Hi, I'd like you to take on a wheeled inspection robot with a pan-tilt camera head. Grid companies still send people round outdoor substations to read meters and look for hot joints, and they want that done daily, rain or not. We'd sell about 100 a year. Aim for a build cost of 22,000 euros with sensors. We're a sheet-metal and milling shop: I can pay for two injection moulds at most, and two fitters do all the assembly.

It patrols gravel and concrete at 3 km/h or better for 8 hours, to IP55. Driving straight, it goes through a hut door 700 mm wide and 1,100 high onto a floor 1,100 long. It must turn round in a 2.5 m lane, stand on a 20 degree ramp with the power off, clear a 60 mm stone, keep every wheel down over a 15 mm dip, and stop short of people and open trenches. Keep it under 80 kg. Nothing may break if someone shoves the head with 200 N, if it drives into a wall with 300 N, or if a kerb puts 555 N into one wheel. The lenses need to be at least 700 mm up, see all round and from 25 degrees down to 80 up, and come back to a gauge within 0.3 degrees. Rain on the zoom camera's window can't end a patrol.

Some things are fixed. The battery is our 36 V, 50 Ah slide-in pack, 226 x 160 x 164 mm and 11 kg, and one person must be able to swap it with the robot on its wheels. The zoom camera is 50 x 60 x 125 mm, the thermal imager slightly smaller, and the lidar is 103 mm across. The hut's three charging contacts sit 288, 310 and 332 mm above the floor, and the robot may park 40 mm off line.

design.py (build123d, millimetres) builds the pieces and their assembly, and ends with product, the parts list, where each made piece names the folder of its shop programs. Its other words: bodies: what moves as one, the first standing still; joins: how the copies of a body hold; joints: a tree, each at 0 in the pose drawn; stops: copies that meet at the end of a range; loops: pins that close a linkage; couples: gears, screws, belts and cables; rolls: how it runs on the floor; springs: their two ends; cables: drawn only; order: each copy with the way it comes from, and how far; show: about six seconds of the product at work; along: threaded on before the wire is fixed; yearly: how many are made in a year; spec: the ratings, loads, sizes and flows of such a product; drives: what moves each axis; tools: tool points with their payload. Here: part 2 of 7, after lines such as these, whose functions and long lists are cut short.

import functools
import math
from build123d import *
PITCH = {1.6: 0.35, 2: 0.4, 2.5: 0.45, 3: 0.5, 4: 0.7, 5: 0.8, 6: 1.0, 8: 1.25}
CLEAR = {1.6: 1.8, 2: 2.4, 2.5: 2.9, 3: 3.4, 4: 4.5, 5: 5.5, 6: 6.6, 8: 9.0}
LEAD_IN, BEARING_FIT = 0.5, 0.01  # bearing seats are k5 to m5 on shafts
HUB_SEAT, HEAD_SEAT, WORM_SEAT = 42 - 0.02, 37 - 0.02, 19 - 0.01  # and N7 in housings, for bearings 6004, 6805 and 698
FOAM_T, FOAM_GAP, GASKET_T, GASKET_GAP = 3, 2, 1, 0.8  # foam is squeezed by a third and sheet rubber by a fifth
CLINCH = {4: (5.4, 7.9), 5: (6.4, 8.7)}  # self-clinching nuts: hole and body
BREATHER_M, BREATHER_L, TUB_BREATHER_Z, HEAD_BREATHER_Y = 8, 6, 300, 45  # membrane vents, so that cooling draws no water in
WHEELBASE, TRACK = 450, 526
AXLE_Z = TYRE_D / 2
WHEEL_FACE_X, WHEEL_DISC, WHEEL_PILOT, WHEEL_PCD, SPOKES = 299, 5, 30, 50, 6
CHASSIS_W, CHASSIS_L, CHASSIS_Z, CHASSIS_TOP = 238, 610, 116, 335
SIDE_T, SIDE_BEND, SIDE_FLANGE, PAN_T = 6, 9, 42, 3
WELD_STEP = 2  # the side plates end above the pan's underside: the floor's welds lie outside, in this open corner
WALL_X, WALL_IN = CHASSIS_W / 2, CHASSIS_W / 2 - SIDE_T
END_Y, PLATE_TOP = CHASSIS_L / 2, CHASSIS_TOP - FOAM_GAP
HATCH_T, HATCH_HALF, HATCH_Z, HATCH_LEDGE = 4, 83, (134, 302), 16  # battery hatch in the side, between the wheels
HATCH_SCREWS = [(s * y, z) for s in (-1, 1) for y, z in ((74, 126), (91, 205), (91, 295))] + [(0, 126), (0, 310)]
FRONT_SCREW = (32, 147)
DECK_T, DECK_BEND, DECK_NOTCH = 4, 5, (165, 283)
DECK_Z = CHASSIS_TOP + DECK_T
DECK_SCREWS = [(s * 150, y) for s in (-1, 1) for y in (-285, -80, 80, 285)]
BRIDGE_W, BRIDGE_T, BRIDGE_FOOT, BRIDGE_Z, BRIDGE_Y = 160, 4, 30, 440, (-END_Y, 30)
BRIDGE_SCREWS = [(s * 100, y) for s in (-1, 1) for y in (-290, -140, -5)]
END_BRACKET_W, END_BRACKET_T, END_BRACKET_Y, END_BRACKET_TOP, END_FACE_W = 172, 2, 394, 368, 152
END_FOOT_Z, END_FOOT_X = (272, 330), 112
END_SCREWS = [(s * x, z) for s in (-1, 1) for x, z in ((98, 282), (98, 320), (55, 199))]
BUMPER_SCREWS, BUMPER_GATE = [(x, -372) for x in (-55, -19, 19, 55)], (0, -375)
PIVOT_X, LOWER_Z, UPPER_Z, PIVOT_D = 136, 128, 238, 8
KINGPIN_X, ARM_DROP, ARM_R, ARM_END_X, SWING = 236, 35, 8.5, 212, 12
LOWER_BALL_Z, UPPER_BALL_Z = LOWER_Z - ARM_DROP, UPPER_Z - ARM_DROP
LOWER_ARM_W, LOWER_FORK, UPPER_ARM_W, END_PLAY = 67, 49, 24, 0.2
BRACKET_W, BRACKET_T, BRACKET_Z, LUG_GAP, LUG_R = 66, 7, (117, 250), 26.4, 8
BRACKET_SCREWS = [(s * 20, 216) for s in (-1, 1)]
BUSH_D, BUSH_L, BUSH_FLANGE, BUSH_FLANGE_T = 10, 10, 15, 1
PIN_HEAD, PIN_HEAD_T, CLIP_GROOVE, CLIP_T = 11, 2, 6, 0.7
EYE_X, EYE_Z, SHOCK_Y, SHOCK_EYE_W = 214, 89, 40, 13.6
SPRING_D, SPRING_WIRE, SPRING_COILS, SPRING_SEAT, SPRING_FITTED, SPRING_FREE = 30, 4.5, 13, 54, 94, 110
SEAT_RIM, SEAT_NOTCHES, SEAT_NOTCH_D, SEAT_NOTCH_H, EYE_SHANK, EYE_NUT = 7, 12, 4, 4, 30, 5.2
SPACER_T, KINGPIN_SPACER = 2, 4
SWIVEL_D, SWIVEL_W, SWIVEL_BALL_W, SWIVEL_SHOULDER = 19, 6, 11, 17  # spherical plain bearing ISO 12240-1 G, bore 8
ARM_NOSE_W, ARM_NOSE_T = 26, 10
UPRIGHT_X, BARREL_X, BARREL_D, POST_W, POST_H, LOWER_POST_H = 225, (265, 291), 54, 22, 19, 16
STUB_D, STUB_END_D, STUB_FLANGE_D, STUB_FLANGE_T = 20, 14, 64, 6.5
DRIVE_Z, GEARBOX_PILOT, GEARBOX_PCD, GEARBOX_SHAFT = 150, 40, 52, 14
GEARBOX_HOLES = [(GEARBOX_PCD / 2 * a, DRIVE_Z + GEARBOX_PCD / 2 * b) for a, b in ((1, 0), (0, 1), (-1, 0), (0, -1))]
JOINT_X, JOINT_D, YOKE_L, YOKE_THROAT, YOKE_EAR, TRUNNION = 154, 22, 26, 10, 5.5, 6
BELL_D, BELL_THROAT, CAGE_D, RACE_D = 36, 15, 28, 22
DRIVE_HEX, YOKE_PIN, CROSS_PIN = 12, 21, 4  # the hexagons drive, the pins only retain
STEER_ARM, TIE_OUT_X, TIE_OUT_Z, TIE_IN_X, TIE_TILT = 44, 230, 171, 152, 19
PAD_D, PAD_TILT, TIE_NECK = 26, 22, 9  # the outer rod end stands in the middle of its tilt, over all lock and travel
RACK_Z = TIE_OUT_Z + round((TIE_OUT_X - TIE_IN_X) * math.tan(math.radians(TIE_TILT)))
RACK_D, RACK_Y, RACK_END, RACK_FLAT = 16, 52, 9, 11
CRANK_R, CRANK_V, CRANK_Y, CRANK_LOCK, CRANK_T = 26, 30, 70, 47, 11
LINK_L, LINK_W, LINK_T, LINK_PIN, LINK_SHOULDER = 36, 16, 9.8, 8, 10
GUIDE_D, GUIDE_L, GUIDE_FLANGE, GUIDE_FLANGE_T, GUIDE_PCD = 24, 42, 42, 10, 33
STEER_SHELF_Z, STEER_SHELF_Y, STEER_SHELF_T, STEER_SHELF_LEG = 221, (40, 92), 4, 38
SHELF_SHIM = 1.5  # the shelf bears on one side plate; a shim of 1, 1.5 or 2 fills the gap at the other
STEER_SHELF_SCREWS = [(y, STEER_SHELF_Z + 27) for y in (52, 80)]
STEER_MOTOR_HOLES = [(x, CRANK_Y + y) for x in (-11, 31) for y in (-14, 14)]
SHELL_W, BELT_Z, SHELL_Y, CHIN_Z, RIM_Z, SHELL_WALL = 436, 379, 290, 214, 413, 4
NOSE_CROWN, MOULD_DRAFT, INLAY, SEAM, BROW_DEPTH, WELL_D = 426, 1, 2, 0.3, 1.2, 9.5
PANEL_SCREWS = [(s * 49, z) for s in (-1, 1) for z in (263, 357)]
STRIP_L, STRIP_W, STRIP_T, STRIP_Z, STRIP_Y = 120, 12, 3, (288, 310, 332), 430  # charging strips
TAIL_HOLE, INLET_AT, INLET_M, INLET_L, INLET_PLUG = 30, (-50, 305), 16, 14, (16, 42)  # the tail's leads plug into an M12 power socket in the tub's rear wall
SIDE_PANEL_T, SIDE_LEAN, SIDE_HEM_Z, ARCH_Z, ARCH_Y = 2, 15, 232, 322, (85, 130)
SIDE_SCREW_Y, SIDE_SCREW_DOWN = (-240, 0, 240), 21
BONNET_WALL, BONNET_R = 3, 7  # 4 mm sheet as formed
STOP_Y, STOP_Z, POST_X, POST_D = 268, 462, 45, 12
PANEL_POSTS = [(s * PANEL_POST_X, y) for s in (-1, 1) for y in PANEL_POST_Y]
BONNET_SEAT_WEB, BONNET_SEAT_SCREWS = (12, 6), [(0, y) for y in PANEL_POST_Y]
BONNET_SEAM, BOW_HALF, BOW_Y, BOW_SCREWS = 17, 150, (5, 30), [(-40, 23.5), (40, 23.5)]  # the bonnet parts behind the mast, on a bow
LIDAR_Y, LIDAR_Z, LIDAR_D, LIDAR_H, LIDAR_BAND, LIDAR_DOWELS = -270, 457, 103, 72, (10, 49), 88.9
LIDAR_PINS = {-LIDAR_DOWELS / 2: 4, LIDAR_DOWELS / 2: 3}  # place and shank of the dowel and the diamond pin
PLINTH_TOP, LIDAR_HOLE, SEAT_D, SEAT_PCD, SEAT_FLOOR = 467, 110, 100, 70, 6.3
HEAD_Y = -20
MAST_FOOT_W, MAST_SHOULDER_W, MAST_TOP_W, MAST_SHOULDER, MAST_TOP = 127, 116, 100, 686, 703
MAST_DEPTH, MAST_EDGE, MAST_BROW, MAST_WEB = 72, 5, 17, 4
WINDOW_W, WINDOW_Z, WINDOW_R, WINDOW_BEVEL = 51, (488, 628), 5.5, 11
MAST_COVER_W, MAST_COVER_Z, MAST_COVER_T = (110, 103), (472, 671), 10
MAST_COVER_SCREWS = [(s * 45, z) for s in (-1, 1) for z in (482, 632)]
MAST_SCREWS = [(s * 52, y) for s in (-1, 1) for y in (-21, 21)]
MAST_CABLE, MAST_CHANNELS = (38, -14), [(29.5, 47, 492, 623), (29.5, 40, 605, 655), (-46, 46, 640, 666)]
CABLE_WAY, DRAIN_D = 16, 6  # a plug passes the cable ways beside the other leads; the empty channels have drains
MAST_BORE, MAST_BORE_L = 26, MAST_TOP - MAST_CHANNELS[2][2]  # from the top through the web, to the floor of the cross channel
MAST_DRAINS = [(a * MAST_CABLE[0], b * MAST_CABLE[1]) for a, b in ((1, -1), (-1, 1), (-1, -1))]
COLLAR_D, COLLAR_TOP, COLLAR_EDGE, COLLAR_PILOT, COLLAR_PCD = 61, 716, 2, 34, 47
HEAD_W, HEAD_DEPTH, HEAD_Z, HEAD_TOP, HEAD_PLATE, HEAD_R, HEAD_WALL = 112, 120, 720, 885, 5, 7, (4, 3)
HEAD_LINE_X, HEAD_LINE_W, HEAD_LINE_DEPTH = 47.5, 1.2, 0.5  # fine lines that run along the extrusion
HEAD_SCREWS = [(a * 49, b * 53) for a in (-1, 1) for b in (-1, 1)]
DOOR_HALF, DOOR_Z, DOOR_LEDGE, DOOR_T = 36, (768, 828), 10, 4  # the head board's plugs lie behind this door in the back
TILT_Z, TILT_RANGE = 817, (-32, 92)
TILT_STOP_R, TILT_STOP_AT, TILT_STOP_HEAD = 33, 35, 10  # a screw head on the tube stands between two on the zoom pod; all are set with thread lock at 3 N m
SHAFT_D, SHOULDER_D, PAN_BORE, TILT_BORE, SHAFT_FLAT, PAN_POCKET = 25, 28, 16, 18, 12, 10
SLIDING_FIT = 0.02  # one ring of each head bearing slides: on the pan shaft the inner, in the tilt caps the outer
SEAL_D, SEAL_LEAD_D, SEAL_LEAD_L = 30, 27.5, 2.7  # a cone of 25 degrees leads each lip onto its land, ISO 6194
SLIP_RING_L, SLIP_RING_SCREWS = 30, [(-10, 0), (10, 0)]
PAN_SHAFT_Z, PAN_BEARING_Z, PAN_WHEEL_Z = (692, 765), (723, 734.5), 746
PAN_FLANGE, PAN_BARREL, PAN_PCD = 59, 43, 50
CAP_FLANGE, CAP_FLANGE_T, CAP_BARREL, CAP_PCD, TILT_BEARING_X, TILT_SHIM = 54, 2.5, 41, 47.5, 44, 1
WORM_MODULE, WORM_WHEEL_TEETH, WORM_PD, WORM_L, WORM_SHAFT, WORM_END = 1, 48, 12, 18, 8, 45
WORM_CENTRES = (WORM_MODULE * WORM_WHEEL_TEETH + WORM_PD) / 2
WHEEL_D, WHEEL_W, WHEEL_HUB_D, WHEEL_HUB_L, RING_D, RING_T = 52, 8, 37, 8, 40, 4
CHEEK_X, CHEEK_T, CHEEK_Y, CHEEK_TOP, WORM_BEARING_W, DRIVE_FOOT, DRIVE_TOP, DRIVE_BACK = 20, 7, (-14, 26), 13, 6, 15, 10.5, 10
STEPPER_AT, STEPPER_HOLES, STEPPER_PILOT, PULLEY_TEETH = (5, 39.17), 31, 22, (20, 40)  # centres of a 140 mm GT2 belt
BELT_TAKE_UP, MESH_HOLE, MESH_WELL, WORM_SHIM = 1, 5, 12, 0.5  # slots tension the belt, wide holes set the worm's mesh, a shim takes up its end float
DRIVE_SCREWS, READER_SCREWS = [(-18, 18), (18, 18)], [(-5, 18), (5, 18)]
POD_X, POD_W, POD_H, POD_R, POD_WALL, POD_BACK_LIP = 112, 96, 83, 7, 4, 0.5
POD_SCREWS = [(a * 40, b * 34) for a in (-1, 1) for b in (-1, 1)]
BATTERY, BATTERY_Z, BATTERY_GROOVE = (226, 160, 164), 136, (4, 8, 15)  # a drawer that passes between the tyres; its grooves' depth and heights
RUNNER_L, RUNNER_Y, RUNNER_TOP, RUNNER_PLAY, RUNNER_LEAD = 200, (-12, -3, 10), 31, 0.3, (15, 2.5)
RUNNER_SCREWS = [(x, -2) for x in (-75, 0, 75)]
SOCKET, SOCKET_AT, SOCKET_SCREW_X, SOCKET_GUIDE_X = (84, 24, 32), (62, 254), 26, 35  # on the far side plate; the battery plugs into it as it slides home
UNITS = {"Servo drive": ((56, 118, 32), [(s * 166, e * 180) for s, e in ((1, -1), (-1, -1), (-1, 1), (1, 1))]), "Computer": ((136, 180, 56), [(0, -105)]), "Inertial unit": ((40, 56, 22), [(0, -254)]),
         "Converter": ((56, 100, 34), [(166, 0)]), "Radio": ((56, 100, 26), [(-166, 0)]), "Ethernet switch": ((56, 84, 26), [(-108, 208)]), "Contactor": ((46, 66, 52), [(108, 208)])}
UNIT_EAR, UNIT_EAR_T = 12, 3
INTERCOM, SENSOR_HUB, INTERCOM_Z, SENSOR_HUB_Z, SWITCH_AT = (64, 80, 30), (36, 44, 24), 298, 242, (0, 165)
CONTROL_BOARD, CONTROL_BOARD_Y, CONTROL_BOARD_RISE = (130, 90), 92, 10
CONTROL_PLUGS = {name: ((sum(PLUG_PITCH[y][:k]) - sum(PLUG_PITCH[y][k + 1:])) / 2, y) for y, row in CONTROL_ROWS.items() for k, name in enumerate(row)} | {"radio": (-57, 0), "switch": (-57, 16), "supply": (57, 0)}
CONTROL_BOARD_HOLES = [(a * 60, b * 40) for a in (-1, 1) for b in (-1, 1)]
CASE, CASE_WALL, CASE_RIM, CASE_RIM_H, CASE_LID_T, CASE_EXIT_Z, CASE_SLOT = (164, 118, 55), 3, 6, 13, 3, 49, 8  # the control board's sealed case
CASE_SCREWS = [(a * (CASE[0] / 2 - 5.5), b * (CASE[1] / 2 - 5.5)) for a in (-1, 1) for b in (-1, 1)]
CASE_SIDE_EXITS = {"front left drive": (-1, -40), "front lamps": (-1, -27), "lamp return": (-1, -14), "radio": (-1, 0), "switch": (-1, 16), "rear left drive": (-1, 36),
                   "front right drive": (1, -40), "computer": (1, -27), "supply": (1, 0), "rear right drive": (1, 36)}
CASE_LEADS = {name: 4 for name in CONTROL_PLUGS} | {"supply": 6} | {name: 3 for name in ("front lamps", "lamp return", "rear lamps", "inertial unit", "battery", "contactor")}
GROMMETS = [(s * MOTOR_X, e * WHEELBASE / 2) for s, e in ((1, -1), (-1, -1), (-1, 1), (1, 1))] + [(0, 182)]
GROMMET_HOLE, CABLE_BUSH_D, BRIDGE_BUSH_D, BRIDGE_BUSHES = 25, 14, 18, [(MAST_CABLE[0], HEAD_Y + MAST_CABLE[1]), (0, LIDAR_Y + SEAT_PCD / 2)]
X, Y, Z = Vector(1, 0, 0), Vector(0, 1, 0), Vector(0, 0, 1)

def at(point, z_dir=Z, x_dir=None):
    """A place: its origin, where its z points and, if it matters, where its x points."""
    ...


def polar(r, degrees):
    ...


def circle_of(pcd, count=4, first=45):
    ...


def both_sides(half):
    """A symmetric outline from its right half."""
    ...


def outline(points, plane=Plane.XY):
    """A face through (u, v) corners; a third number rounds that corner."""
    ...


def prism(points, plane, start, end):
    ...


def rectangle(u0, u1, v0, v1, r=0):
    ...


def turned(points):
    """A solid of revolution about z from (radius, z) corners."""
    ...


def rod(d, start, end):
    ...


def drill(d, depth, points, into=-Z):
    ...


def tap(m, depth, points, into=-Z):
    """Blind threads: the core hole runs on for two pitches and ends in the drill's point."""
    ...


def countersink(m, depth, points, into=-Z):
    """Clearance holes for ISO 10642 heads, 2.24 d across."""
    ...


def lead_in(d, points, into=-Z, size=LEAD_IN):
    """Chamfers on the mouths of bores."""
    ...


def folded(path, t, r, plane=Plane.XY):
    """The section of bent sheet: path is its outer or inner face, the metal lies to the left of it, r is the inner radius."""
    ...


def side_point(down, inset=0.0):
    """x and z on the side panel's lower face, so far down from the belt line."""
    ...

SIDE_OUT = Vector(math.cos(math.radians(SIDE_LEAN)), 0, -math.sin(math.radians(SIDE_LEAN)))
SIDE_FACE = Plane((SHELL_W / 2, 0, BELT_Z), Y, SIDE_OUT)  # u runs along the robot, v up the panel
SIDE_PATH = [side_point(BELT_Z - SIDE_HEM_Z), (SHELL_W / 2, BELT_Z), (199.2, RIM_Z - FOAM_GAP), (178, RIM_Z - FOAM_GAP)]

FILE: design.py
SIDE_HALF = SHELL_Y - 0.5


def make_side_panel():
    hem, arch = SIDE_HEM_Z - BELT_Z, ARCH_Z - BELT_Z
    with BuildPart() as panel:
        extrude(folded(SIDE_PATH, SIDE_PANEL_T, SIDE_PANEL_T, Plane.XZ), amount=SIDE_HALF, both=True)
        for s in (-1, 1):
            add(prism([(s * ARCH_Y[0], hem - 1), (s * ARCH_Y[1], arch, 30), (s * 300, arch), (s * 300, hem - 1)], SIDE_FACE, -5, 1), mode=Mode.SUBTRACT)
        add([prism(rectangle(-50, 50, v - 2.5, v + 2.5, 2.4), SIDE_FACE, -5, 1) for v in (-75, -88, -101)], mode=Mode.SUBTRACT)  # vents
        drill(CLEAR[4], 5, [SIDE_FACE.from_local_coords((y, -SIDE_SCREW_DOWN)) for y in SIDE_SCREW_Y], -SIDE_OUT)
    return panel.part


# ---------------------------------------------------------------- Mast, about its own centre line


def mast_cover_outline(gap):
    (low, high), (z0, z1) = MAST_COVER_W, MAST_COVER_Z
    return [(x, z, 5.5 - gap) for x, z in both_sides([(low / 2 - gap, z0 + gap), (high / 2 - gap, z1 - gap)])]


def window_outline(grow=0.0):
    return rectangle(-WINDOW_W / 2 - grow, WINDOW_W / 2 + grow, WINDOW_Z[0] - grow, WINDOW_Z[1] + grow, WINDOW_R + grow)


MAST_OUTLINE = both_sides([(MAST_FOOT_W / 2, BRIDGE_Z), (MAST_SHOULDER_W / 2, MAST_SHOULDER), (MAST_TOP_W / 2, MAST_TOP)])


def make_mast():
    half, seat = MAST_DEPTH / 2, MAST_DEPTH / 2 - MAST_COVER_T
    with BuildPart() as mast:
        add(prism([(x, z, 8) if z > BRIDGE_Z else (x, z) for x, z in MAST_OUTLINE], Plane.XZ, -half, half))
        chamfer([e for e in mast.edges() if abs(abs(e.center().Y) - half) < 0.01 and e.center().Z > BRIDGE_Z + 1], MAST_EDGE)
        add(prism(window_outline(), Plane.XZ, -half, half), mode=Mode.SUBTRACT)
        for s in (1, -1):
            split(bisect_by=Plane((0, s * half, MAST_SHOULDER), z_dir=(0, *polar(s, s * MAST_BROW))), keep=Keep.BOTTOM)
            add(prism(mast_cover_outline(0), Plane.XZ, s * seat, s * half), mode=Mode.SUBTRACT)
            for x0, x1, z0, z1 in MAST_CHANNELS + [(-x1, -x0, z0, z1) for x0, x1, z0, z1 in MAST_CHANNELS[:2]]:  # cable channels
                add(prism(rectangle(x0, x1, z0, z1, 5.1), Plane.XZ, s * MAST_WEB / 2, s * seat), mode=Mode.SUBTRACT)
            tap(4, 8, [(x, s * seat, z) for x, z in MAST_COVER_SCREWS], -Y * s)
        drill(COLLAR_PILOT, 4.5, [(0, 0, MAST_TOP)])
        drill(MAST_BORE, MAST_BORE_L, [(0, 0, MAST_TOP)])
        tap(4, 10, [(x, y, MAST_TOP) for x, y in circle_of(COLLAR_PCD)])
        tap(6, 14, [(x, y, BRIDGE_Z) for x, y in MAST_SCREWS], Z)
        drill(CABLE_WAY, 60, [(*MAST_CABLE, BRIDGE_Z)], Z)
        drill(DRAIN_D, 56, [(x, y, BRIDGE_Z) for x, y in MAST_DRAINS], Z)
    return mast.part


MAST_BOSS_D = 8


def make_mast_cover():
    """Its four bosses stand on y = 0 and leave room for the gasket."""
    with BuildPart() as cover:
        add(prism(mast_cover_outline(SEAM), Plane.XZ, FOAM_GAP, MAST_COVER_T))
        add([rod(MAST_BOSS_D, (x, 0, z), (x, -FOAM_GAP, z)) for x, z in MAST_COVER_SCREWS])
        add(Solid.make_loft([outline(window_outline(grow), Plane.XZ.offset(y)).outer_wire() for grow, y in ((0, 0), (0, FOAM_GAP + 1.5), (WINDOW_BEVEL, MAST_COVER_T))], ruled=True), mode=Mode.SUBTRACT)
        drill(8, 4, [(x, -MAST_COVER_T, z) for x, z in MAST_COVER_SCREWS], Y)
        drill(CLEAR[4], MAST_COVER_T, [(x, -MAST_COVER_T, z) for x, z in MAST_COVER_SCREWS], Y)
    return cover.part


def make_mast_gasket():
    with BuildPart() as gasket:
        add(prism(mast_cover_outline(SEAM), Plane.XY, 0, FOAM_T))
        add(prism(window_outline(SEAM), Plane.XY, 0, FOAM_T), mode=Mode.SUBTRACT)
        drill(MAST_BOSS_D + 0.2, FOAM_T, [(x, z, 0) for x, z in MAST_COVER_SCREWS], Z)
    return gasket.part


# ---------------------------------------------------------------- Chassis

SIDE_PLATE_PATH = [(WALL_X + SIDE_FLANGE, PLATE_TOP), (WALL_IN, PLATE_TOP), (WALL_IN, CHASSIS_Z + WELD_STEP)]
PAN_PATH = [(-END_Y, PLATE_TOP), (-END_Y, CHASSIS_Z), (END_Y, CHASSIS_Z), (END_Y, PLATE_TOP)]
DECK_CORNER = (SHELL_W / 2 - (BELT_Z - CHASSIS_TOP) * math.tan(math.radians(SIDE_LEAN)) - SIDE_PANEL_T / math.cos(math.radians(SIDE_LEAN)), CHASSIS_TOP)
DECK_PATH = both_sides([DECK_CORNER, side_point(9, SIDE_PANEL_T)])
DECK_PATH = DECK_PATH[2:] + DECK_PATH[:2]
BRIDGE_PATH = both_sides([(BRIDGE_W / 2 + BRIDGE_FOOT, DECK_Z + BRIDGE_T), (BRIDGE_W / 2, DECK_Z + BRIDGE_T), (BRIDGE_W / 2, BRIDGE_Z)])
SHELF_PATH = [(-WALL_IN, STEER_SHELF_Z + STEER_SHELF_LEG), (-WALL_IN, STEER_SHELF_Z), (WALL_IN - SHELF_SHIM, STEER_SHELF_Z), (WALL_IN - SHELF_SHIM, STEER_SHELF_Z + STEER_SHELF_LEG)]
END_PATH = both_sides([(END_FOOT_X, -END_Y - END_BRACKET_T), (END_BRACKET_W / 2, -END_Y - END_BRACKET_T), (END_BRACKET_W / 2, -END_BRACKET_Y)])[::-1]
END_FLOOR_PATH = [(-END_BRACKET_Y, END_BRACKET_TOP), (-END_BRACKET_Y, CHIN_Z), (-END_Y - END_BRACKET_T, CHIN_Z), (-END_Y - END_BRACKET_T, CHIN_Z - 24)]
CLINCH_HOLE, FLANGE_FLAT = CLINCH[5][0], WALL_X + SIDE_BEND
FLOOR_Z, SOCKET_SCREWS = CHASSIS_Z + PAN_T, [(s * SOCKET_SCREW_X, 0) for s in (-1, 1)]
FLOOR_SCREWS = [(x, s * (BATTERY[1] / 2 + y)) for s in (1, -1) for x, y in RUNNER_SCREWS]


def ears(size):
    """How far a unit's two screws stand from its middle."""
    return size[1] / 2 + UNIT_EAR / 2


UNIT_SCREWS = [(x, y + s * ears(size)) for size, places in UNITS.values() for x, y in places for s in (-1, 1)]
WALL_UNIT_SCREWS = [(s * ears(size), e, z) for size, e, z in ((INTERCOM, -1, INTERCOM_Z), (SENSOR_HUB, -1, SENSOR_HUB_Z), (SENSOR_HUB, 1, SENSOR_HUB_Z)) for s in (-1, 1)]


def side_plate():
    with BuildPart() as plate:
        extrude(folded(SIDE_PLATE_PATH, SIDE_T, SIDE_BEND, Plane.XZ), amount=END_Y, both=True)
        for e in (-1, 1):
            def holes(d, points):
                drill(d, SIDE_T, [(WALL_X, e * (WHEELBASE / 2 - y), z) for y, z in points], -X)
            holes(GEARBOX_PILOT + 0.2, [(0, DRIVE_Z)])
            holes(CLEAR[5], GEARBOX_HOLES + STEER_SHELF_SCREWS)
            holes(5, BRACKET_SCREWS)
            holes(GUIDE_D + 0.3, [(RACK_Y, RACK_Z)])
            holes(CLEAR[4], [(RACK_Y, RACK_Z + s * GUIDE_PCD / 2) for s in (-1, 1)])
        drill(5, SIDE_T, [(x, y, PLATE_TOP) for x, y in DECK_SCREWS if x > 0])
    return plate.part


def make_side_plate():
    y, z = SOCKET_AT
    with BuildPart() as plate:
        add(side_plate())
        drill(CLEAR[4], SIDE_T, [(WALL_X, -y, z + dz) for dz, _ in SOCKET_SCREWS], -X)
        drill(BREATHER_M, SIDE_T, [(WALL_X, 0, TUB_BREATHER_Z)], -X)
    return plate.part


def hatch_outline(ledge, r):
    return rectangle(-HATCH_HALF - ledge, HATCH_HALF + ledge, HATCH_Z[0] - ledge, HATCH_Z[1] + ledge, r)


def make_hatch_side_plate():
    with BuildPart() as plate:
        add(side_plate())
        add(prism(hatch_outline(0, 6), Plane.YZ, WALL_IN, WALL_X), mode=Mode.SUBTRACT)
        drill(5, SIDE_T, [(WALL_X, y, z) for y, z in HATCH_SCREWS], -X)
    return plate.part


def corner_ear(s, e):
    """Fills the corner over a side plate's bend; the weld closes its tip."""
    r = SIDE_T + SIDE_BEND
    ear = prism(rectangle(s * WALL_IN, s * (FLANGE_FLAT - 7), PLATE_TOP - r + 3, PLATE_TOP), Plane.XZ, -e * END_Y, e * (PAN_T - END_Y))
    return ear.cut(rod(2 * r + 0.4, (s * FLANGE_FLAT, -END_Y, PLATE_TOP - r), (s * FLANGE_FLAT, END_Y, PLATE_TOP - r)))


def make_chassis_pan():
    with BuildPart() as pan:
        extrude(folded(PAN_PATH, PAN_T, PAN_T + 1, Plane.YZ), amount=WALL_IN, both=True)
        drill(CLEAR[5], PAN_T, [(x, y, CHASSIS_Z) for x, y in FLOOR_SCREWS], Z)
        for e in (-1, 1):
            add([corner_ear(s, e) for s in (-1, 1)])
            drill(CLINCH_HOLE, PAN_T, [(x, e * END_Y, z) for x, z in END_SCREWS], -Y * e)
            drill(CLINCH[4][0], PAN_T, [(x, e * END_Y, z) for x, end, z in WALL_UNIT_SCREWS if end == e], -Y * e)
        drill(CLINCH_HOLE, PAN_T, [(FRONT_SCREW[0], -END_Y, FRONT_SCREW[1])], Y)
        drill(22.3, PAN_T, [(SWITCH_AT[0], END_Y, SWITCH_AT[1])], -Y)  # 22 mm panel switch
        drill(INLET_M + 0.2, PAN_T, [(INLET_AT[0], END_Y, INLET_AT[1])], -Y)  # M16 panel connector
    return pan.part


def hatch_plate(thick):
    """Its inner face lies on z = 0; y is the height above the floor."""
    with BuildPart() as plate:
        add(prism(hatch_outline(HATCH_LEDGE, 8), Plane.XY, 0, thick))
        drill(CLEAR[5], thick, [(u, v, 0) for u, v in HATCH_SCREWS], Z)
    return plate.part


def make_battery_hatch():
    return hatch_plate(HATCH_T)


def make_hatch_gasket():
    with BuildPart() as gasket:
        add(hatch_plate(GASKET_T))
        add(prism(hatch_outline(0, 6), Plane.XY, 0, GASKET_T), mode=Mode.SUBTRACT)
    return gasket.part


def make_battery_runner():
    """It stands on z = 0, with the battery's side on y = 0. The battery's foot slides in a slot that flares at each end."""
    half, bed, (inner, tongue, outer), (run, rise) = RUNNER_L / 2, BATTERY_Z - FLOOR_Z, RUNNER_Y, RUNNER_LEAD
    roof = bed + BATTERY_GROOVE[1] + RUNNER_PLAY
    with BuildPart() as runner:
        add(prism([(inner, 0), (outer, 0), (outer, RUNNER_TOP), (tongue, RUNNER_TOP), (tongue, bed), (inner, bed)], Plane.YZ, -half, half))
        add(prism(both_sides([(half - run, bed), (half, bed - rise), (half, roof + rise), (half - run, roof)]), Plane.XZ, -RUNNER_PLAY, -inner), mode=Mode.SUBTRACT)
        tap(5, 12, [(x, y, 0) for x, y in RUNNER_SCREWS], Z)
    return runner.part


def make_deck_gasket():
    """It lies on the side plates' flanges, inside the screws, and on the edges of the end walls."""
    outer, inner = FLANGE_FLAT + 15, END_Y - 8
    with BuildPart() as gasket:
        add(prism(rectangle(-outer, outer, -END_Y, END_Y, 2), Plane.XY, 0, FOAM_T))
        add(prism(rectangle(-FLANGE_FLAT, FLANGE_FLAT, -inner, inner, 4), Plane.XY, 0, FOAM_T), mode=Mode.SUBTRACT)
    return gasket.part


def case_outline(inset):
    x, y = CASE[0] / 2 - inset, CASE[1] / 2 - inset
    return rectangle(-x, x, -y, y, 5.5)


def case_room(inset, post, z0, z1):
    """The room in the case, round its corner posts."""
    posts = [prism(rectangle(x - math.copysign(post, x), x + math.copysign(20, x), y - math.copysign(post, y), y + math.copysign(20, y), post - 0.5), Plane.XY, z0, z1) for x, y in CASE_SCREWS]
    return prism(case_outline(inset), Plane.XY, z0, z1).cut(*posts)


def case_exit(name):
    """Where a lead passes the case's outer face, and the way out."""
    if name in CASE_SIDE_EXITS:
        s, y = CASE_SIDE_EXITS[name]
        return Vector(s * CASE[0] / 2, y, CASE_EXIT_Z), X * s
    x, y = CONTROL_PLUGS[name]
    return Vector(x, math.copysign(CASE[1] / 2, y), CASE_EXIT_Z), Y * math.copysign(1, y)


def open_slot(width, length, z0, z1):
    """Round about z, and straight on along x."""
    r = width / 2
    sides = Wire.make_polygon([(0, -r, z0), (length, -r, z0), (length, r, z0), (0, r, z0)], close=False)
    return Solid.extrude(Face(Wire([Edge.make_three_point_arc((0, r, z0), (-r, 0, z0), (0, -r, z0)), *sides.edges()])), Z * (z1 - z0))


def make_board_case():
    """The lid stops on the lip inside the gasket. Each lead drops into an open slot, with its plug and grommet on it."""
    high = CASE[2]
    with BuildPart() as case:
        add([prism(case_outline(0), Plane.XY, 0, high), case_room(CASE_RIM - 1.5, 5.5, high, high + FOAM_GAP)])
        add([case_room(CASE_WALL, 5.5, CASE_WALL, high - CASE_RIM_H), case_room(CASE_RIM, 7, CASE_WALL, high + FOAM_GAP)], mode=Mode.SUBTRACT)
        drill(4, 7, [(x, y, high) for x, y in CASE_SCREWS])  # heat-set inserts M3
        drill(CLEAR[3], CASE_WALL, [(x, y, 0) for x, y in CONTROL_BOARD_HOLES], Z)
        add([at(place, -out, Z) * open_slot(CASE_SLOT, high + FOAM_GAP - CASE_EXIT_Z, 0, CASE_RIM) for place, out in map(case_exit, CASE_LEADS)], mode=Mode.SUBTRACT)
    return case.part


def case_plate(thick):
    with BuildPart() as plate:
        add(prism(case_outline(0), Plane.XY, 0, thick))
        drill(CLEAR[3], thick, [(x, y, 0) for x, y in CASE_SCREWS], Z)
    return plate.part


def make_case_lid():
    return case_plate(CASE_LID_T)


def make_case_gasket():
    with BuildPart() as gasket:
        add(case_plate(FOAM_T))
        add(case_room(CASE_RIM - 2, 5, 0, FOAM_T), mode=Mode.SUBTRACT)
    return gasket.part


def make_deck():
    notch_x, notch_y = DECK_NOTCH
    with BuildPart() as deck:
        extrude(folded(DECK_PATH, DECK_T, DECK_BEND, Plane.XZ), amount=END_Y, both=True)
        add([prism(rectangle(a * notch_x, a * 250, b * notch_y, b * 330, 4), Plane.XY, 320, 390) for a in (-1, 1) for b in (-1, 1)], mode=Mode.SUBTRACT)
        drill(CLEAR[5], DECK_T, [(x, y, DECK_Z) for x, y in DECK_SCREWS + [(-POST_X, STOP_Y), (POST_X, STOP_Y)]])
        drill(CLINCH_HOLE, DECK_T, [(x, y, DECK_Z) for x, y in BRIDGE_SCREWS])
        drill(4, DECK_T, [(x, y, DECK_Z) for x, y in UNIT_SCREWS])
        drill(3, DECK_T, [(x, CONTROL_BOARD_Y + y, DECK_Z) for x, y in CONTROL_BOARD_HOLES])
        drill(GROMMET_HOLE, DECK_T, [(x, y, DECK_Z) for x, y in GROMMETS])
        x, z = side_point(SIDE_SCREW_DOWN, SIDE_PANEL_T)
        for s in (-1, 1):
            drill(4, DECK_T, [(s * x, y, z) for y in SIDE_SCREW_Y], Vector(-s * SIDE_OUT.X, 0, -SIDE_OUT.Z))
    return deck.part


def make_sensor_bridge():
    with BuildPart() as bridge:
        extrude(folded(BRIDGE_PATH, BRIDGE_T, DECK_BEND, Plane.XZ.offset(-BRIDGE_Y[0])), amount=BRIDGE_Y[1] - BRIDGE_Y[0], dir=Y)
        drill(CLEAR[5], BRIDGE_T, [(x, y, DECK_Z) for x, y in BRIDGE_SCREWS], Z)
        drill(CLEAR[6], BRIDGE_T, [(x, HEAD_Y + y, BRIDGE_Z) for x, y in MAST_SCREWS])
        drill(CLEAR[5], BRIDGE_T, [(x, LIDAR_Y + y, BRIDGE_Z) for x, y in circle_of(SEAT_PCD)])
        drill(4, BRIDGE_T, [(x, y, BRIDGE_Z) for x, y in PANEL_POSTS + BOW_SCREWS + BONNET_SEAT_SCREWS])
        drill(BRIDGE_BUSH_D, BRIDGE_T, [(x, y, BRIDGE_Z) for x, y in BRIDGE_BUSHES])
        drill(DRAIN_D, BRIDGE_T, [(x, HEAD_Y + y, BRIDGE_Z) for x, y in MAST_DRAINS])
        add([prism(rectangle(y - 45, y + 45, 366, 412, 12), Plane.YZ, -BRIDGE_W, BRIDGE_W) for y in (-215, -65)], mode=Mode.SUBTRACT)  # cable and air ways
    return bridge.part

def make_end_bracket():
    """Two wings carry the shell; the floor leads a knock on the bumper straight into the chassis."""
    with BuildPart() as bracket:
        extrude(folded(END_FLOOR_PATH, END_BRACKET_T, END_BRACKET_T, Plane.YZ), amount=END_FACE_W / 2, both=True)
        extrude(folded(END_PATH, END_BRACKET_T, END_BRACKET_T, Plane.XY.offset(END_FOOT_Z[0])), amount=END_FOOT_Z[1] - END_FOOT_Z[0], dir=Z)
        drill(CLEAR[5], END_BRACKET_T, [(x, -END_Y, z) for x, z in END_SCREWS], -Y)
        drill(CLINCH_HOLE, END_BRACKET_T, [(x, -END_BRACKET_Y, z) for x, z in PANEL_SCREWS], Y)
        drill(CLINCH_HOLE, END_BRACKET_T, [(x, y, CHIN_Z) for x, y in BUMPER_SCREWS], Z)
        drill(10, END_BRACKET_T, [(*BUMPER_GATE, CHIN_Z)], Z)  # clears the bumper's sprue
        drill(TAIL_HOLE, END_BRACKET_T, [(0, -END_BRACKET_Y, STRIP_Z[1])], Y)
    return bracket.part


def make_charging_strip():
    with BuildPart() as strip:
        add(prism(rectangle(-STRIP_L / 2, STRIP_L / 2, -STRIP_W / 2, STRIP_W / 2, 4), Plane.XY, 0, STRIP_T))
        countersink(3, STRIP_T, [(s * (STRIP_L / 2 - 10), 0, STRIP_T) for s in (-1, 1)])
    return strip.part


def stepped(steps, bore=(), lead=LEAD_IN):
    """A turned piece from (diameter, start, end) steps outside and inside, with its four end edges chamfered. Cones join steps that lie apart."""
    def side(rows, way):
        points = [(d / 2, z) for d, *ends in rows for z in ends]
        (r0, z0), (r1, z1) = points[0], points[-1]
        return [(r0 - way * lead, z0), (r0, z0 + lead), *points[1:-1], (r1, z1 - lead), (r1 - way * lead, z1)] if lead else points
    return turned(side(steps, 1) + (side(bore, -1)[::-1] if bore else [(0, steps[-1][2]), (0, steps[0][1])]))


def make_lidar_seat():
    high = LIDAR_Z - BRIDGE_Z
    with BuildPart() as seat:
        add(stepped([(SEAT_D, 0, high)], [(12, 0, high - SEAT_FLOOR), (6.8, high - SEAT_FLOOR, high)]))  # 1/4-20 screw
        tap(5, 10, [(x, y, 0) for x, y in circle_of(SEAT_PCD)], Z)
        for x, shank in LIDAR_PINS.items():
            drill(shank, high, [(x, 0, high)])
        drill(CABLE_WAY, high, [(0, SEAT_PCD / 2, high)])
    return seat.part


POST_L = round(STOP_Z - BONNET_WALL - DECK_Z, 1)


def make_bonnet_post():
    with BuildPart() as post:
        add(stepped([(POST_D, 0, POST_L)]))
        tap(5, 12, [(0, 0, 0)], Z)
        tap(5, 12, [(0, 0, POST_L)])
    return post.part


# ---------------------------------------------------------------- Suspension and steering: x outward, y from the axle, z from the floor

TIE_UP = Vector(math.sin(math.radians(PAD_TILT)), 0, math.cos(math.radians(PAD_TILT)))
TIE_PAD = Vector(TIE_OUT_X, STEER_ARM, TIE_OUT_Z) + TIE_UP * TIE_NECK
LOWER_POST, UPPER_POST = LOWER_BALL_Z + SWIVEL_BALL_W / 2 + KINGPIN_SPACER, UPPER_BALL_Z - 6 - KINGPIN_SPACER
LOWER_LUG = LOWER_FORK / 2 - BUSH_FLANGE_T - END_PLAY
BRACKET_X = WALL_X + BRACKET_T


def make_suspension_bracket():
    tip = PIVOT_X + LUG_R
    with BuildPart() as bracket:
        add(prism(rectangle(-BRACKET_W / 2, BRACKET_W / 2, *BRACKET_Z, 3), Plane.YZ, WALL_X, BRACKET_X))
        add(rod(GEARBOX_PILOT, (WALL_X, 0, DRIVE_Z), (WALL_X - 2.5, 0, DRIVE_Z)))
        for s in (-1, 1):
            add([prism(rectangle(s * LUG_GAP / 2, s * outer, z - LUG_R, z + LUG_R), Plane.YZ, BRACKET_X, tip) for z, outer in ((LOWER_Z, LOWER_LUG), (UPPER_Z, BRACKET_W / 2))])
        drill(24, BRACKET_T, [(BRACKET_X, 0, DRIVE_Z)], -X)  # shaft seal 14 x 24 x 7
        lead_in(24, [(BRACKET_X, 0, DRIVE_Z)], -X, 2 * LEAD_IN)
        drill(18, BRACKET_T + 3, [(BRACKET_X, 0, DRIVE_Z)], -X)
        drill(CLEAR[5], BRACKET_T, [(BRACKET_X, y, z) for y, z in GEARBOX_HOLES + BRACKET_SCREWS], -X)
        drill(PIVOT_D, BRACKET_W, [(PIVOT_X, -BRACKET_W / 2, z) for z in (LOWER_Z, UPPER_Z)], Y)
    return bracket.part


def arm_side(z, tip):
    """An arm seen from the front: round at its pivot, straight out to the corners of its tip."""
    slope = 24
    upper, back, lower = [(PIVOT_X + dx, z + dz) for dx, dz in (polar(ARM_R, 90 - slope), polar(ARM_R, 180 - slope), polar(ARM_R, 270 - slope))]
    face = Face(Wire([Edge.make_three_point_arc(upper, back, lower), *Wire.make_polygon([lower, *[p[:2] for p in tip], upper], close=False).edges()]))
    for u, v, r in tip:
        face = face.fillet_2d(r, [min(face.vertices(), key=lambda c: math.hypot(c.X - u, c.Y - v))])
    return Plane.XZ * face


ARM_NOSE_Z = (LOWER_BALL_Z - ARM_NOSE_T / 2, LOWER_BALL_Z + ARM_NOSE_T / 2)
SWIVEL_SEAT, SWIVEL_DEPTH = SWIVEL_D - 0.02, (ARM_NOSE_T + SWIVEL_W) / 2
# The fork, a window and room for the upright, each with the heights between which it passes through the arm
LOWER_ARM_CUTS = [(rectangle(PIVOT_X - 26, PIVOT_X + 16, -LOWER_FORK / 2, LOWER_FORK / 2, 8.5), 137, 110), ([(160, -24, 8.5), (184, -17, 8.5), (184, 17, 8.5), (160, 24, 8.5)], 128, 87),
                  (rectangle(ARM_END_X - 8, ARM_END_X + 28, -18, 18, 8.5), 109, ARM_NOSE_Z[1])]


def make_lower_arm():
    """The wheel's load pulls the swivel bearing up against the shoulder in the arm's nose."""
    half, heel, tip, (under, over) = LOWER_ARM_W / 2, (EYE_X + 3, EYE_Z - 8, 5), KINGPIN_X + ARM_NOSE_W / 2, ARM_NOSE_Z
    with BuildPart() as arm:
        extrude(arm_side(LOWER_Z, [heel, (EYE_X + 10, over, 5)]), amount=half, both=True)
        extrude(arm_side(LOWER_Z, [heel, (EYE_X + 8, under, 6.5), (tip, under, 1), (tip, over, 1), (EYE_X + 10, over, 6.5)]), amount=ARM_NOSE_W / 2, both=True)
        add([prism(corners, Plane.XY, low, top) for corners, top, low in LOWER_ARM_CUTS], mode=Mode.SUBTRACT)
        drill(BUSH_D, LOWER_ARM_W, [(PIVOT_X, -half, LOWER_Z)], Y)
        drill(SWIVEL_SEAT, SWIVEL_DEPTH, [(KINGPIN_X, 0, under)], Z)
        drill(SWIVEL_SHOULDER, ARM_NOSE_T, [(KINGPIN_X, 0, under)], Z)
        for s in (-1, 1):
            tap(6, 14, [(EYE_X, s * half, EYE_Z)], -Y * s)
    return arm.part


def make_upper_arm():
    half = UPPER_ARM_W / 2
    with BuildPart() as arm:
        extrude(arm_side(UPPER_Z, [(190, UPPER_BALL_Z - 7.5, 8), (ARM_END_X, UPPER_BALL_Z - 7.5, 1), (ARM_END_X, UPPER_BALL_Z + 10, 1)]), amount=half, both=True)
        drill(BUSH_D, UPPER_ARM_W, [(PIVOT_X, -half, UPPER_Z)], Y)
        tap(8, 19, [(ARM_END_X, 0, UPPER_BALL_Z)], -X)
    return arm.part


LOWER_GRIP, UPPER_GRIP = LOWER_ARM_W + END_PLAY, BRACKET_W / 2 + SHOCK_Y + SHOCK_EYE_W / 2 + END_PLAY


def pivot_pin(grip):
    """The head bears on z = 0; the groove takes an E-clip DIN 6799 6."""
    d, groove = PIVOT_D - 0.04, grip + CLIP_T + 0.05
    with BuildPart() as pin:
        add(stepped([(PIN_HEAD, -PIN_HEAD_T, 0), (d, 0, grip), (CLIP_GROOVE, grip, groove), (d, groove, grip + 3)]))
    return pin.part


def make_lower_pin():
    return pivot_pin(LOWER_GRIP)


def make_upper_pin():
    return pivot_pin(UPPER_GRIP)


def spacer(d, bore, length):
    with BuildPart() as ring:
        Cylinder(d / 2, length, align=(Align.CENTER, Align.CENTER, Align.MIN))
        Hole(bore / 2)
    return ring.part


def make_kingpin_spacer():
    """A cone on each side of a ball, its small end on z = 0, so that the joint keeps all its tilt."""
    with BuildPart() as cone:
        Cone(5.2, 6.7, KINGPIN_SPACER, align=(Align.CENTER, Align.CENTER, Align.MIN))
        Hole(4.1)
    return cone.part


def make_eye_spacer():
    return spacer(9, 6.2, SPACER_T)


def make_bearing_spacer():
    return spacer(25, 20.2, BARREL_X[1] - BARREL_X[0] - 24)


def make_spring():
    return spacer(SPRING_D, SPRING_D - 2 * SPRING_WIRE, SPRING_FITTED)


SEAT_L, SEAT_NOTCH_PLACES = SPRING_SEAT - EYE_SHANK - EYE_NUT, circle_of(SPRING_D - 2, SEAT_NOTCHES, 15)


def make_spring_seat():
    """The spring bears on z = 0, the rod end's lock nut on the far face; the rim is notched for a hook spanner."""
    with BuildPart() as seat:
        add(stepped([(SPRING_D, 0, SEAT_RIM), (12, SEAT_RIM, SEAT_L)], [(6.1, 0, SEAT_L)]))
        drill(SEAT_NOTCH_D, SEAT_NOTCH_H, [(x, y, SEAT_RIM) for x, y in SEAT_NOTCH_PLACES])
    return seat.part


def make_right_upright():
    inner, outer = BARREL_X
    with BuildPart() as upright:
        with BuildSketch(Plane.YZ.offset(inner)) as web:
            with Locations((0, AXLE_Z)):
                Circle(BARREL_D / 2)
            with Locations((0, (LOWER_POST + UPPER_POST) / 2)):
                Rectangle(POST_W, UPPER_POST - LOWER_POST)
            fillet([v for v in web.vertices() if abs(abs(v.X) - POST_W / 2) < 0.01 and abs(v.Y - AXLE_Z) < BARREL_D / 2], 6.5)
        extrude(amount=outer - inner)
        add([prism(rectangle(-POST_W / 2, POST_W / 2, z0, z1), Plane.YZ, UPRIGHT_X, inner) for z0, z1 in ((LOWER_POST, LOWER_POST + LOWER_POST_H), (UPPER_POST - POST_H, UPPER_POST))])
        add(prism([(0, UPPER_POST - POST_H), (STEER_ARM + 7, UPPER_POST - POST_H, 2), (STEER_ARM + 7, UPPER_POST, 2), (0, UPPER_POST)], Plane.YZ, UPRIGHT_X, UPRIGHT_X + 20))
        drill(HUB_SEAT, 12, [(inner, 0, AXLE_Z)], X)
        drill(HUB_SEAT, 12, [(outer, 0, AXLE_Z)], -X)
        drill(38, outer - inner, [(outer, 0, AXLE_Z)], -X)
        drill(8, LOWER_POST_H, [(KINGPIN_X, 0, LOWER_POST)], Z)
        drill(8, POST_H, [(KINGPIN_X, 0, UPPER_POST)])
        drill(PAD_D, 12, [TIE_PAD], -TIE_UP)
        drill(6, 25, [TIE_PAD], TIE_UP)
    return upright.part


def make_left_upright():
    return mirror(make_right_upright(), Plane.XZ)


STUB_HEX = (KINGPIN_X + BELL_THROAT + 0.5, KINGPIN_X + YOKE_L)


def stub_blank():
    """z is the distance from the robot's middle plane."""
    (inner, outer), flange = BARREL_X, WHEEL_FACE_X - STUB_FLANGE_T
    return stepped([(STUB_END_D, *STUB_HEX), (STUB_D + BEARING_FIT, STUB_HEX[1], inner - 1.3), (19, inner - 1.3, inner), (STUB_D + BEARING_FIT, inner, outer), (25, outer, flange),
                    (STUB_FLANGE_D, flange, WHEEL_FACE_X), (WHEEL_PILOT - 0.05, WHEEL_FACE_X, WHEEL_FACE_X + 4)])


def make_stub_axle():
    with BuildPart() as stub:
        add(stub_blank())
        with BuildSketch(Plane.XY.offset(STUB_HEX[0])):
            Circle(STUB_END_D)
            RegularPolygon((DRIVE_HEX - 0.05) / 2, 6, major_radius=False, rotation=30, mode=Mode.SUBTRACT)
        extrude(amount=STUB_HEX[1] - STUB_HEX[0], mode=Mode.SUBTRACT)
        drill(6, STUB_FLANGE_T, [(x, y, WHEEL_FACE_X) for x, y in circle_of(WHEEL_PCD)])
        drill(CROSS_PIN, STUB_END_D, [(-STUB_END_D / 2, 0, KINGPIN_X + YOKE_PIN)], X)
    return stub.part


CRANK_PINS = [polar(CRANK_R, s * CRANK_V - 90) for s in (1, -1)]
RACK_IN_X = CRANK_PINS[0][0] + math.sqrt(LINK_L ** 2 - (CRANK_Y + CRANK_PINS[0][1] - RACK_Y) ** 2)
RACK_X, RACK_SEAT = (RACK_IN_X - LINK_W / 2, TIE_IN_X + RACK_END), RACK_Y - STEER_ARM - 4.5
RACK_STEP, RACK_NOSE_D, RACK_CONE = RACK_IN_X + RACK_FLAT, 15, 1.5  # the link's flat passes clear through the O-ring, which a cone then leads onto the bar


def make_right_rack():
    """A plain slide rack for one wheel, along x: the link lies on the flat at its inner end, the track rod on the one at its outer end."""
    inner, outer = RACK_X
    with BuildPart() as rack:
        add(at((0, 0, 0), X) * stepped([(RACK_NOSE_D, inner, RACK_STEP), (RACK_D, RACK_STEP + RACK_CONE, outer)], lead=1))
        add(prism(rectangle(inner - 1, RACK_STEP, -RACK_D, RACK_D), Plane.XY, 0, RACK_D), mode=Mode.SUBTRACT)
        add(prism(rectangle(TIE_IN_X - RACK_FLAT, outer + 1, -RACK_D, -RACK_SEAT), Plane.XY, -RACK_D, RACK_D), mode=Mode.SUBTRACT)
        drill(6, RACK_D, [(RACK_IN_X, 0, 0)])
        drill(6, RACK_D, [(TIE_IN_X, -RACK_SEAT, 0)], Y)
    return rack.part


def make_left_rack():
    return mirror(make_right_rack(), Plane.XZ)


CRANK_HUB_D, CRANK_HUB_L, CRANK_EDGE, STEER_SHAFT, CRANK_PIN_Z = 20, 18, 10.5, 12, 12


def make_steering_crank():
    """The links lie on z = 0."""
    with BuildPart() as crank:
        with BuildSketch():
            add(outline([(0, 0), *CRANK_PINS[::-1]]))
            offset(amount=CRANK_EDGE)
        extrude(amount=-CRANK_T)
        Cylinder(CRANK_HUB_D / 2, CRANK_HUB_L, align=(Align.CENTER, Align.CENTER, Align.MIN))
        Hole(STEER_SHAFT / 2)
        drill(6, CRANK_T, [(x, y, 0) for x, y in CRANK_PINS])
        drill(CROSS_PIN, CRANK_HUB_D, [(0, CRANK_HUB_D / 2, CRANK_PIN_Z)], -Y)
    return crank.part


def make_steering_link():
    with BuildPart() as link:
        with BuildSketch():
            with Locations((LINK_L / 2, 0)):
                SlotCenterToCenter(LINK_L, LINK_W)
        extrude(amount=LINK_T)
        drill(LINK_PIN, LINK_T, [(0, 0, 0), (LINK_L, 0, 0)], Z)
    return link.part


def make_rack_guide():
    """The flange bears on z = 0, bedded on flange sealant; the groove takes an O-ring 16 x 2."""
    bore = RACK_D + 0.09
    with BuildPart() as guide:
        add(stepped([(GUIDE_D + 3, -GUIDE_L, -GUIDE_FLANGE_T), (GUIDE_FLANGE, -GUIDE_FLANGE_T, 0), (GUIDE_D, 0, SIDE_T)], [(bore, -GUIDE_L, -3.7), (19.4, -3.7, -1), (bore, -1, SIDE_T)]))
        drill(4, GUIDE_FLANGE_T, [(s * GUIDE_PCD / 2, 0, 0) for s in (-1, 1)])
    return guide.part


def make_steering_shelf():
    y0, y1 = STEER_SHELF_Y
    with BuildPart() as shelf:
        extrude(folded(SHELF_PATH, STEER_SHELF_T, DECK_BEND, Plane.XZ.offset(-y0)), amount=y1 - y0, dir=Y)
        drill(18.2, STEER_SHELF_T, [(0, CRANK_Y, STEER_SHELF_Z)], Z)
        drill(CLEAR[4], STEER_SHELF_T, [(x, y, STEER_SHELF_Z) for x, y in STEER_MOTOR_HOLES], Z)
        drill(CLINCH_HOLE, 2 * WALL_IN, [(-WALL_IN, y, z) for y, z in STEER_SHELF_SCREWS], X)
    return shelf.part


def make_shelf_shim():
    with BuildPart() as shim:
        add(prism(rectangle(*STEER_SHELF_Y, STEER_SHELF_Z + 10, STEER_SHELF_Z + STEER_SHELF_LEG + 15, 3), Plane.XY, 0, SHELF_SHIM))
        drill(CLEAR[6], SHELF_SHIM, [(u, v, 0) for u, v in STEER_SHELF_SCREWS], Z)
    return shim.part


# ---------------------------------------------------------------- Pan-tilt head, about the pan axis; z from the floor

COLLAR_SCREW_Z = (MAST_TOP + COLLAR_TOP) / 2
HEAD_FLOOR = PAN_WHEEL_Z - DRIVE_FOOT
TUBE_Z = (HEAD_Z + HEAD_PLATE + GASKET_GAP, HEAD_TOP - HEAD_PLATE - GASKET_GAP)
HUB_TOP = WHEEL_W / 2 + WHEEL_HUB_L
PAN_CLIP_Z = PAN_WHEEL_Z + HUB_TOP + RING_T
TILT_HALF, POD_SIDE, CAP_X = TILT_BEARING_X + 7, POD_X - POD_W / 2, HEAD_W / 2 + CAP_FLANGE_T
WORM_LEAD, WORM_TIP, WORM_ROOT = math.pi * WORM_MODULE, WORM_PD + 2 * WORM_MODULE, WORM_PD - 2.5 * WORM_MODULE
WORM_ANGLE, WORM_PLAY = math.degrees(math.atan(WORM_MODULE / WORM_PD)), 0.025  # on each; the bracket is set to 0.04 in all, which is 0.1 degrees
CHEEK_OUT = CHEEK_X + CHEEK_T
SHIM_OUT, STEPPER_BORE, WORM_BORE = CHEEK_OUT + WORM_SHIM, STEPPER_PILOT + 2 * BELT_TAKE_UP + 0.2, WORM_TIP + 0.4
STEPPER_SCREWS = [(STEPPER_AT[0] + a * STEPPER_HOLES / 2, STEPPER_AT[1] + b * STEPPER_HOLES / 2) for a in (-1, 1) for b in (-1, 1)]


def make_pan_collar():
    with BuildPart() as collar:
        add(stepped([(COLLAR_PILOT - 0.05, MAST_TOP - 4, MAST_TOP), (COLLAR_D, MAST_TOP, COLLAR_TOP)], [(SHAFT_D + 0.02, MAST_TOP - 4, COLLAR_TOP)]))
        add(turned([(COLLAR_D / 2, COLLAR_TOP - COLLAR_EDGE), (COLLAR_D / 2, COLLAR_TOP), (COLLAR_D / 2 - COLLAR_EDGE, COLLAR_TOP)]), mode=Mode.SUBTRACT)
        drill(8, 5, [(x, y, COLLAR_TOP) for x, y in circle_of(COLLAR_PCD)])
        drill(CLEAR[4], COLLAR_TOP - MAST_TOP, [(x, y, COLLAR_TOP) for x, y in circle_of(COLLAR_PCD)])
        drill(6, COLLAR_D / 2 + 1, [(0, 0, COLLAR_SCREW_Z)], Y)
    return collar.part


def make_pan_shaft():
    """It stands still, and slides into both inner rings by hand, so the wave washer can move the upper one."""
    (low, top), shoulder, seat = PAN_SHAFT_Z, PAN_BEARING_Z[0], SHAFT_D - SLIDING_FIT
    with BuildPart() as shaft:
        add(stepped([(SHAFT_D, low, COLLAR_TOP), (SEAL_LEAD_D, COLLAR_TOP), (SEAL_D, COLLAR_TOP + SEAL_LEAD_L, shoulder - 1), (SHOULDER_D, shoulder),
                     (seat, shoulder, PAN_CLIP_Z), (23.9, PAN_CLIP_Z, PAN_CLIP_Z + 1.3), (seat, PAN_CLIP_Z + 1.3, top)], [(PAN_BORE, low, top)]))
        drill(6.1, SHAFT_D / 2, [(0, PAN_POCKET, COLLAR_SCREW_Z)], Y)  # the collar's screw keys into this pocket
        tap(2, 5, [(x, y, top) for x, y in SLIP_RING_SCREWS])
    return shaft.part


def make_pan_bearing_housing():
    low, top, shoulder = COLLAR_TOP + 0.5, PAN_BEARING_Z[1] + 7, PAN_BEARING_Z[0] + 7
    with BuildPart() as housing:
        add(stepped([(PAN_FLANGE, low, HEAD_Z), (PAN_BARREL - 0.03, HEAD_Z, top)], [(HEAD_SEAT, low, shoulder), (34, shoulder, PAN_BEARING_Z[1]), (HEAD_SEAT, PAN_BEARING_Z[1], top)]))
        countersink(3, HEAD_Z - low, [(x, y, low) for x, y in circle_of(PAN_PCD)], Z)
    return housing.part


def tube_section(w, h, r, walls, ports):
    """An extruded tube with a screw port in each corner."""
    with BuildSketch() as section:
        RectangleRounded(w, h, r)
        with BuildSketch(mode=Mode.SUBTRACT) as room:
            Rectangle(w - 2 * walls[0], h - 2 * walls[1])
            with Locations(*[(math.copysign(abs(x) + 5, x), math.copysign(abs(y) + 5, y)) for x, y in ports]):
                RectangleRounded(19, 19, 4.5, mode=Mode.SUBTRACT)
            fillet([v for v in room.vertices() if abs(v.X) > w / 2 - walls[0] - 0.01 or abs(v.Y) > h / 2 - walls[1] - 0.01], 1)
        with Locations(*ports):
            Circle((4 - PITCH[4]) / 2, mode=Mode.SUBTRACT)
    return section.sketch


def gasket(section, ports):
    with BuildPart() as ring:
        extrude(section, amount=GASKET_T)
        drill(4.2, GASKET_T, [(x, y, 0) for x, y in ports], Z)
    return ring.part


def head_section():
    return tube_section(HEAD_W, HEAD_DEPTH, HEAD_R, HEAD_WALL, HEAD_SCREWS)


def head_extrusion():
    with BuildSketch() as section:
        add(head_section())
        with GridLocations(2 * HEAD_LINE_X, HEAD_DEPTH, 2, 2):
            Rectangle(HEAD_LINE_W, 2 * HEAD_LINE_DEPTH, mode=Mode.SUBTRACT)
    return section.sketch


def pod_section():
    return tube_section(POD_W, POD_H, POD_R, (POD_WALL, POD_WALL), POD_SCREWS)


def make_head_gasket():
    return gasket(head_section(), HEAD_SCREWS)


def make_pod_gasket():
    return gasket(pod_section(), POD_SCREWS)


PAN_DRIVE_HOLES, TILT_DRIVE_HOLES = [(t, -WORM_CENTRES - u, 0) for t, u in DRIVE_SCREWS], [(-HEAD_W / 2, t, TILT_Z + WORM_CENTRES + u) for t, u in DRIVE_SCREWS]
PAN_WELL, TILT_WELL = 5.5, 2  # depths for the screws' heads and washers
STOP_SPAN = 2 * math.degrees(math.asin(TILT_STOP_HEAD / 2 / TILT_STOP_R))
HEAD_STOP = Vector(HEAD_W / 2, *polar(TILT_STOP_R, TILT_STOP_AT)) + Z * TILT_Z
POD_STOPS = [(-POD_W / 2, *polar(TILT_STOP_R, TILT_STOP_AT + end + math.copysign(STOP_SPAN, end))) for end in TILT_RANGE]


def door_outline(ledge):
    return rectangle(-DOOR_HALF - ledge, DOOR_HALF + ledge, DOOR_Z[0] - ledge, DOOR_Z[1] + ledge, 6)
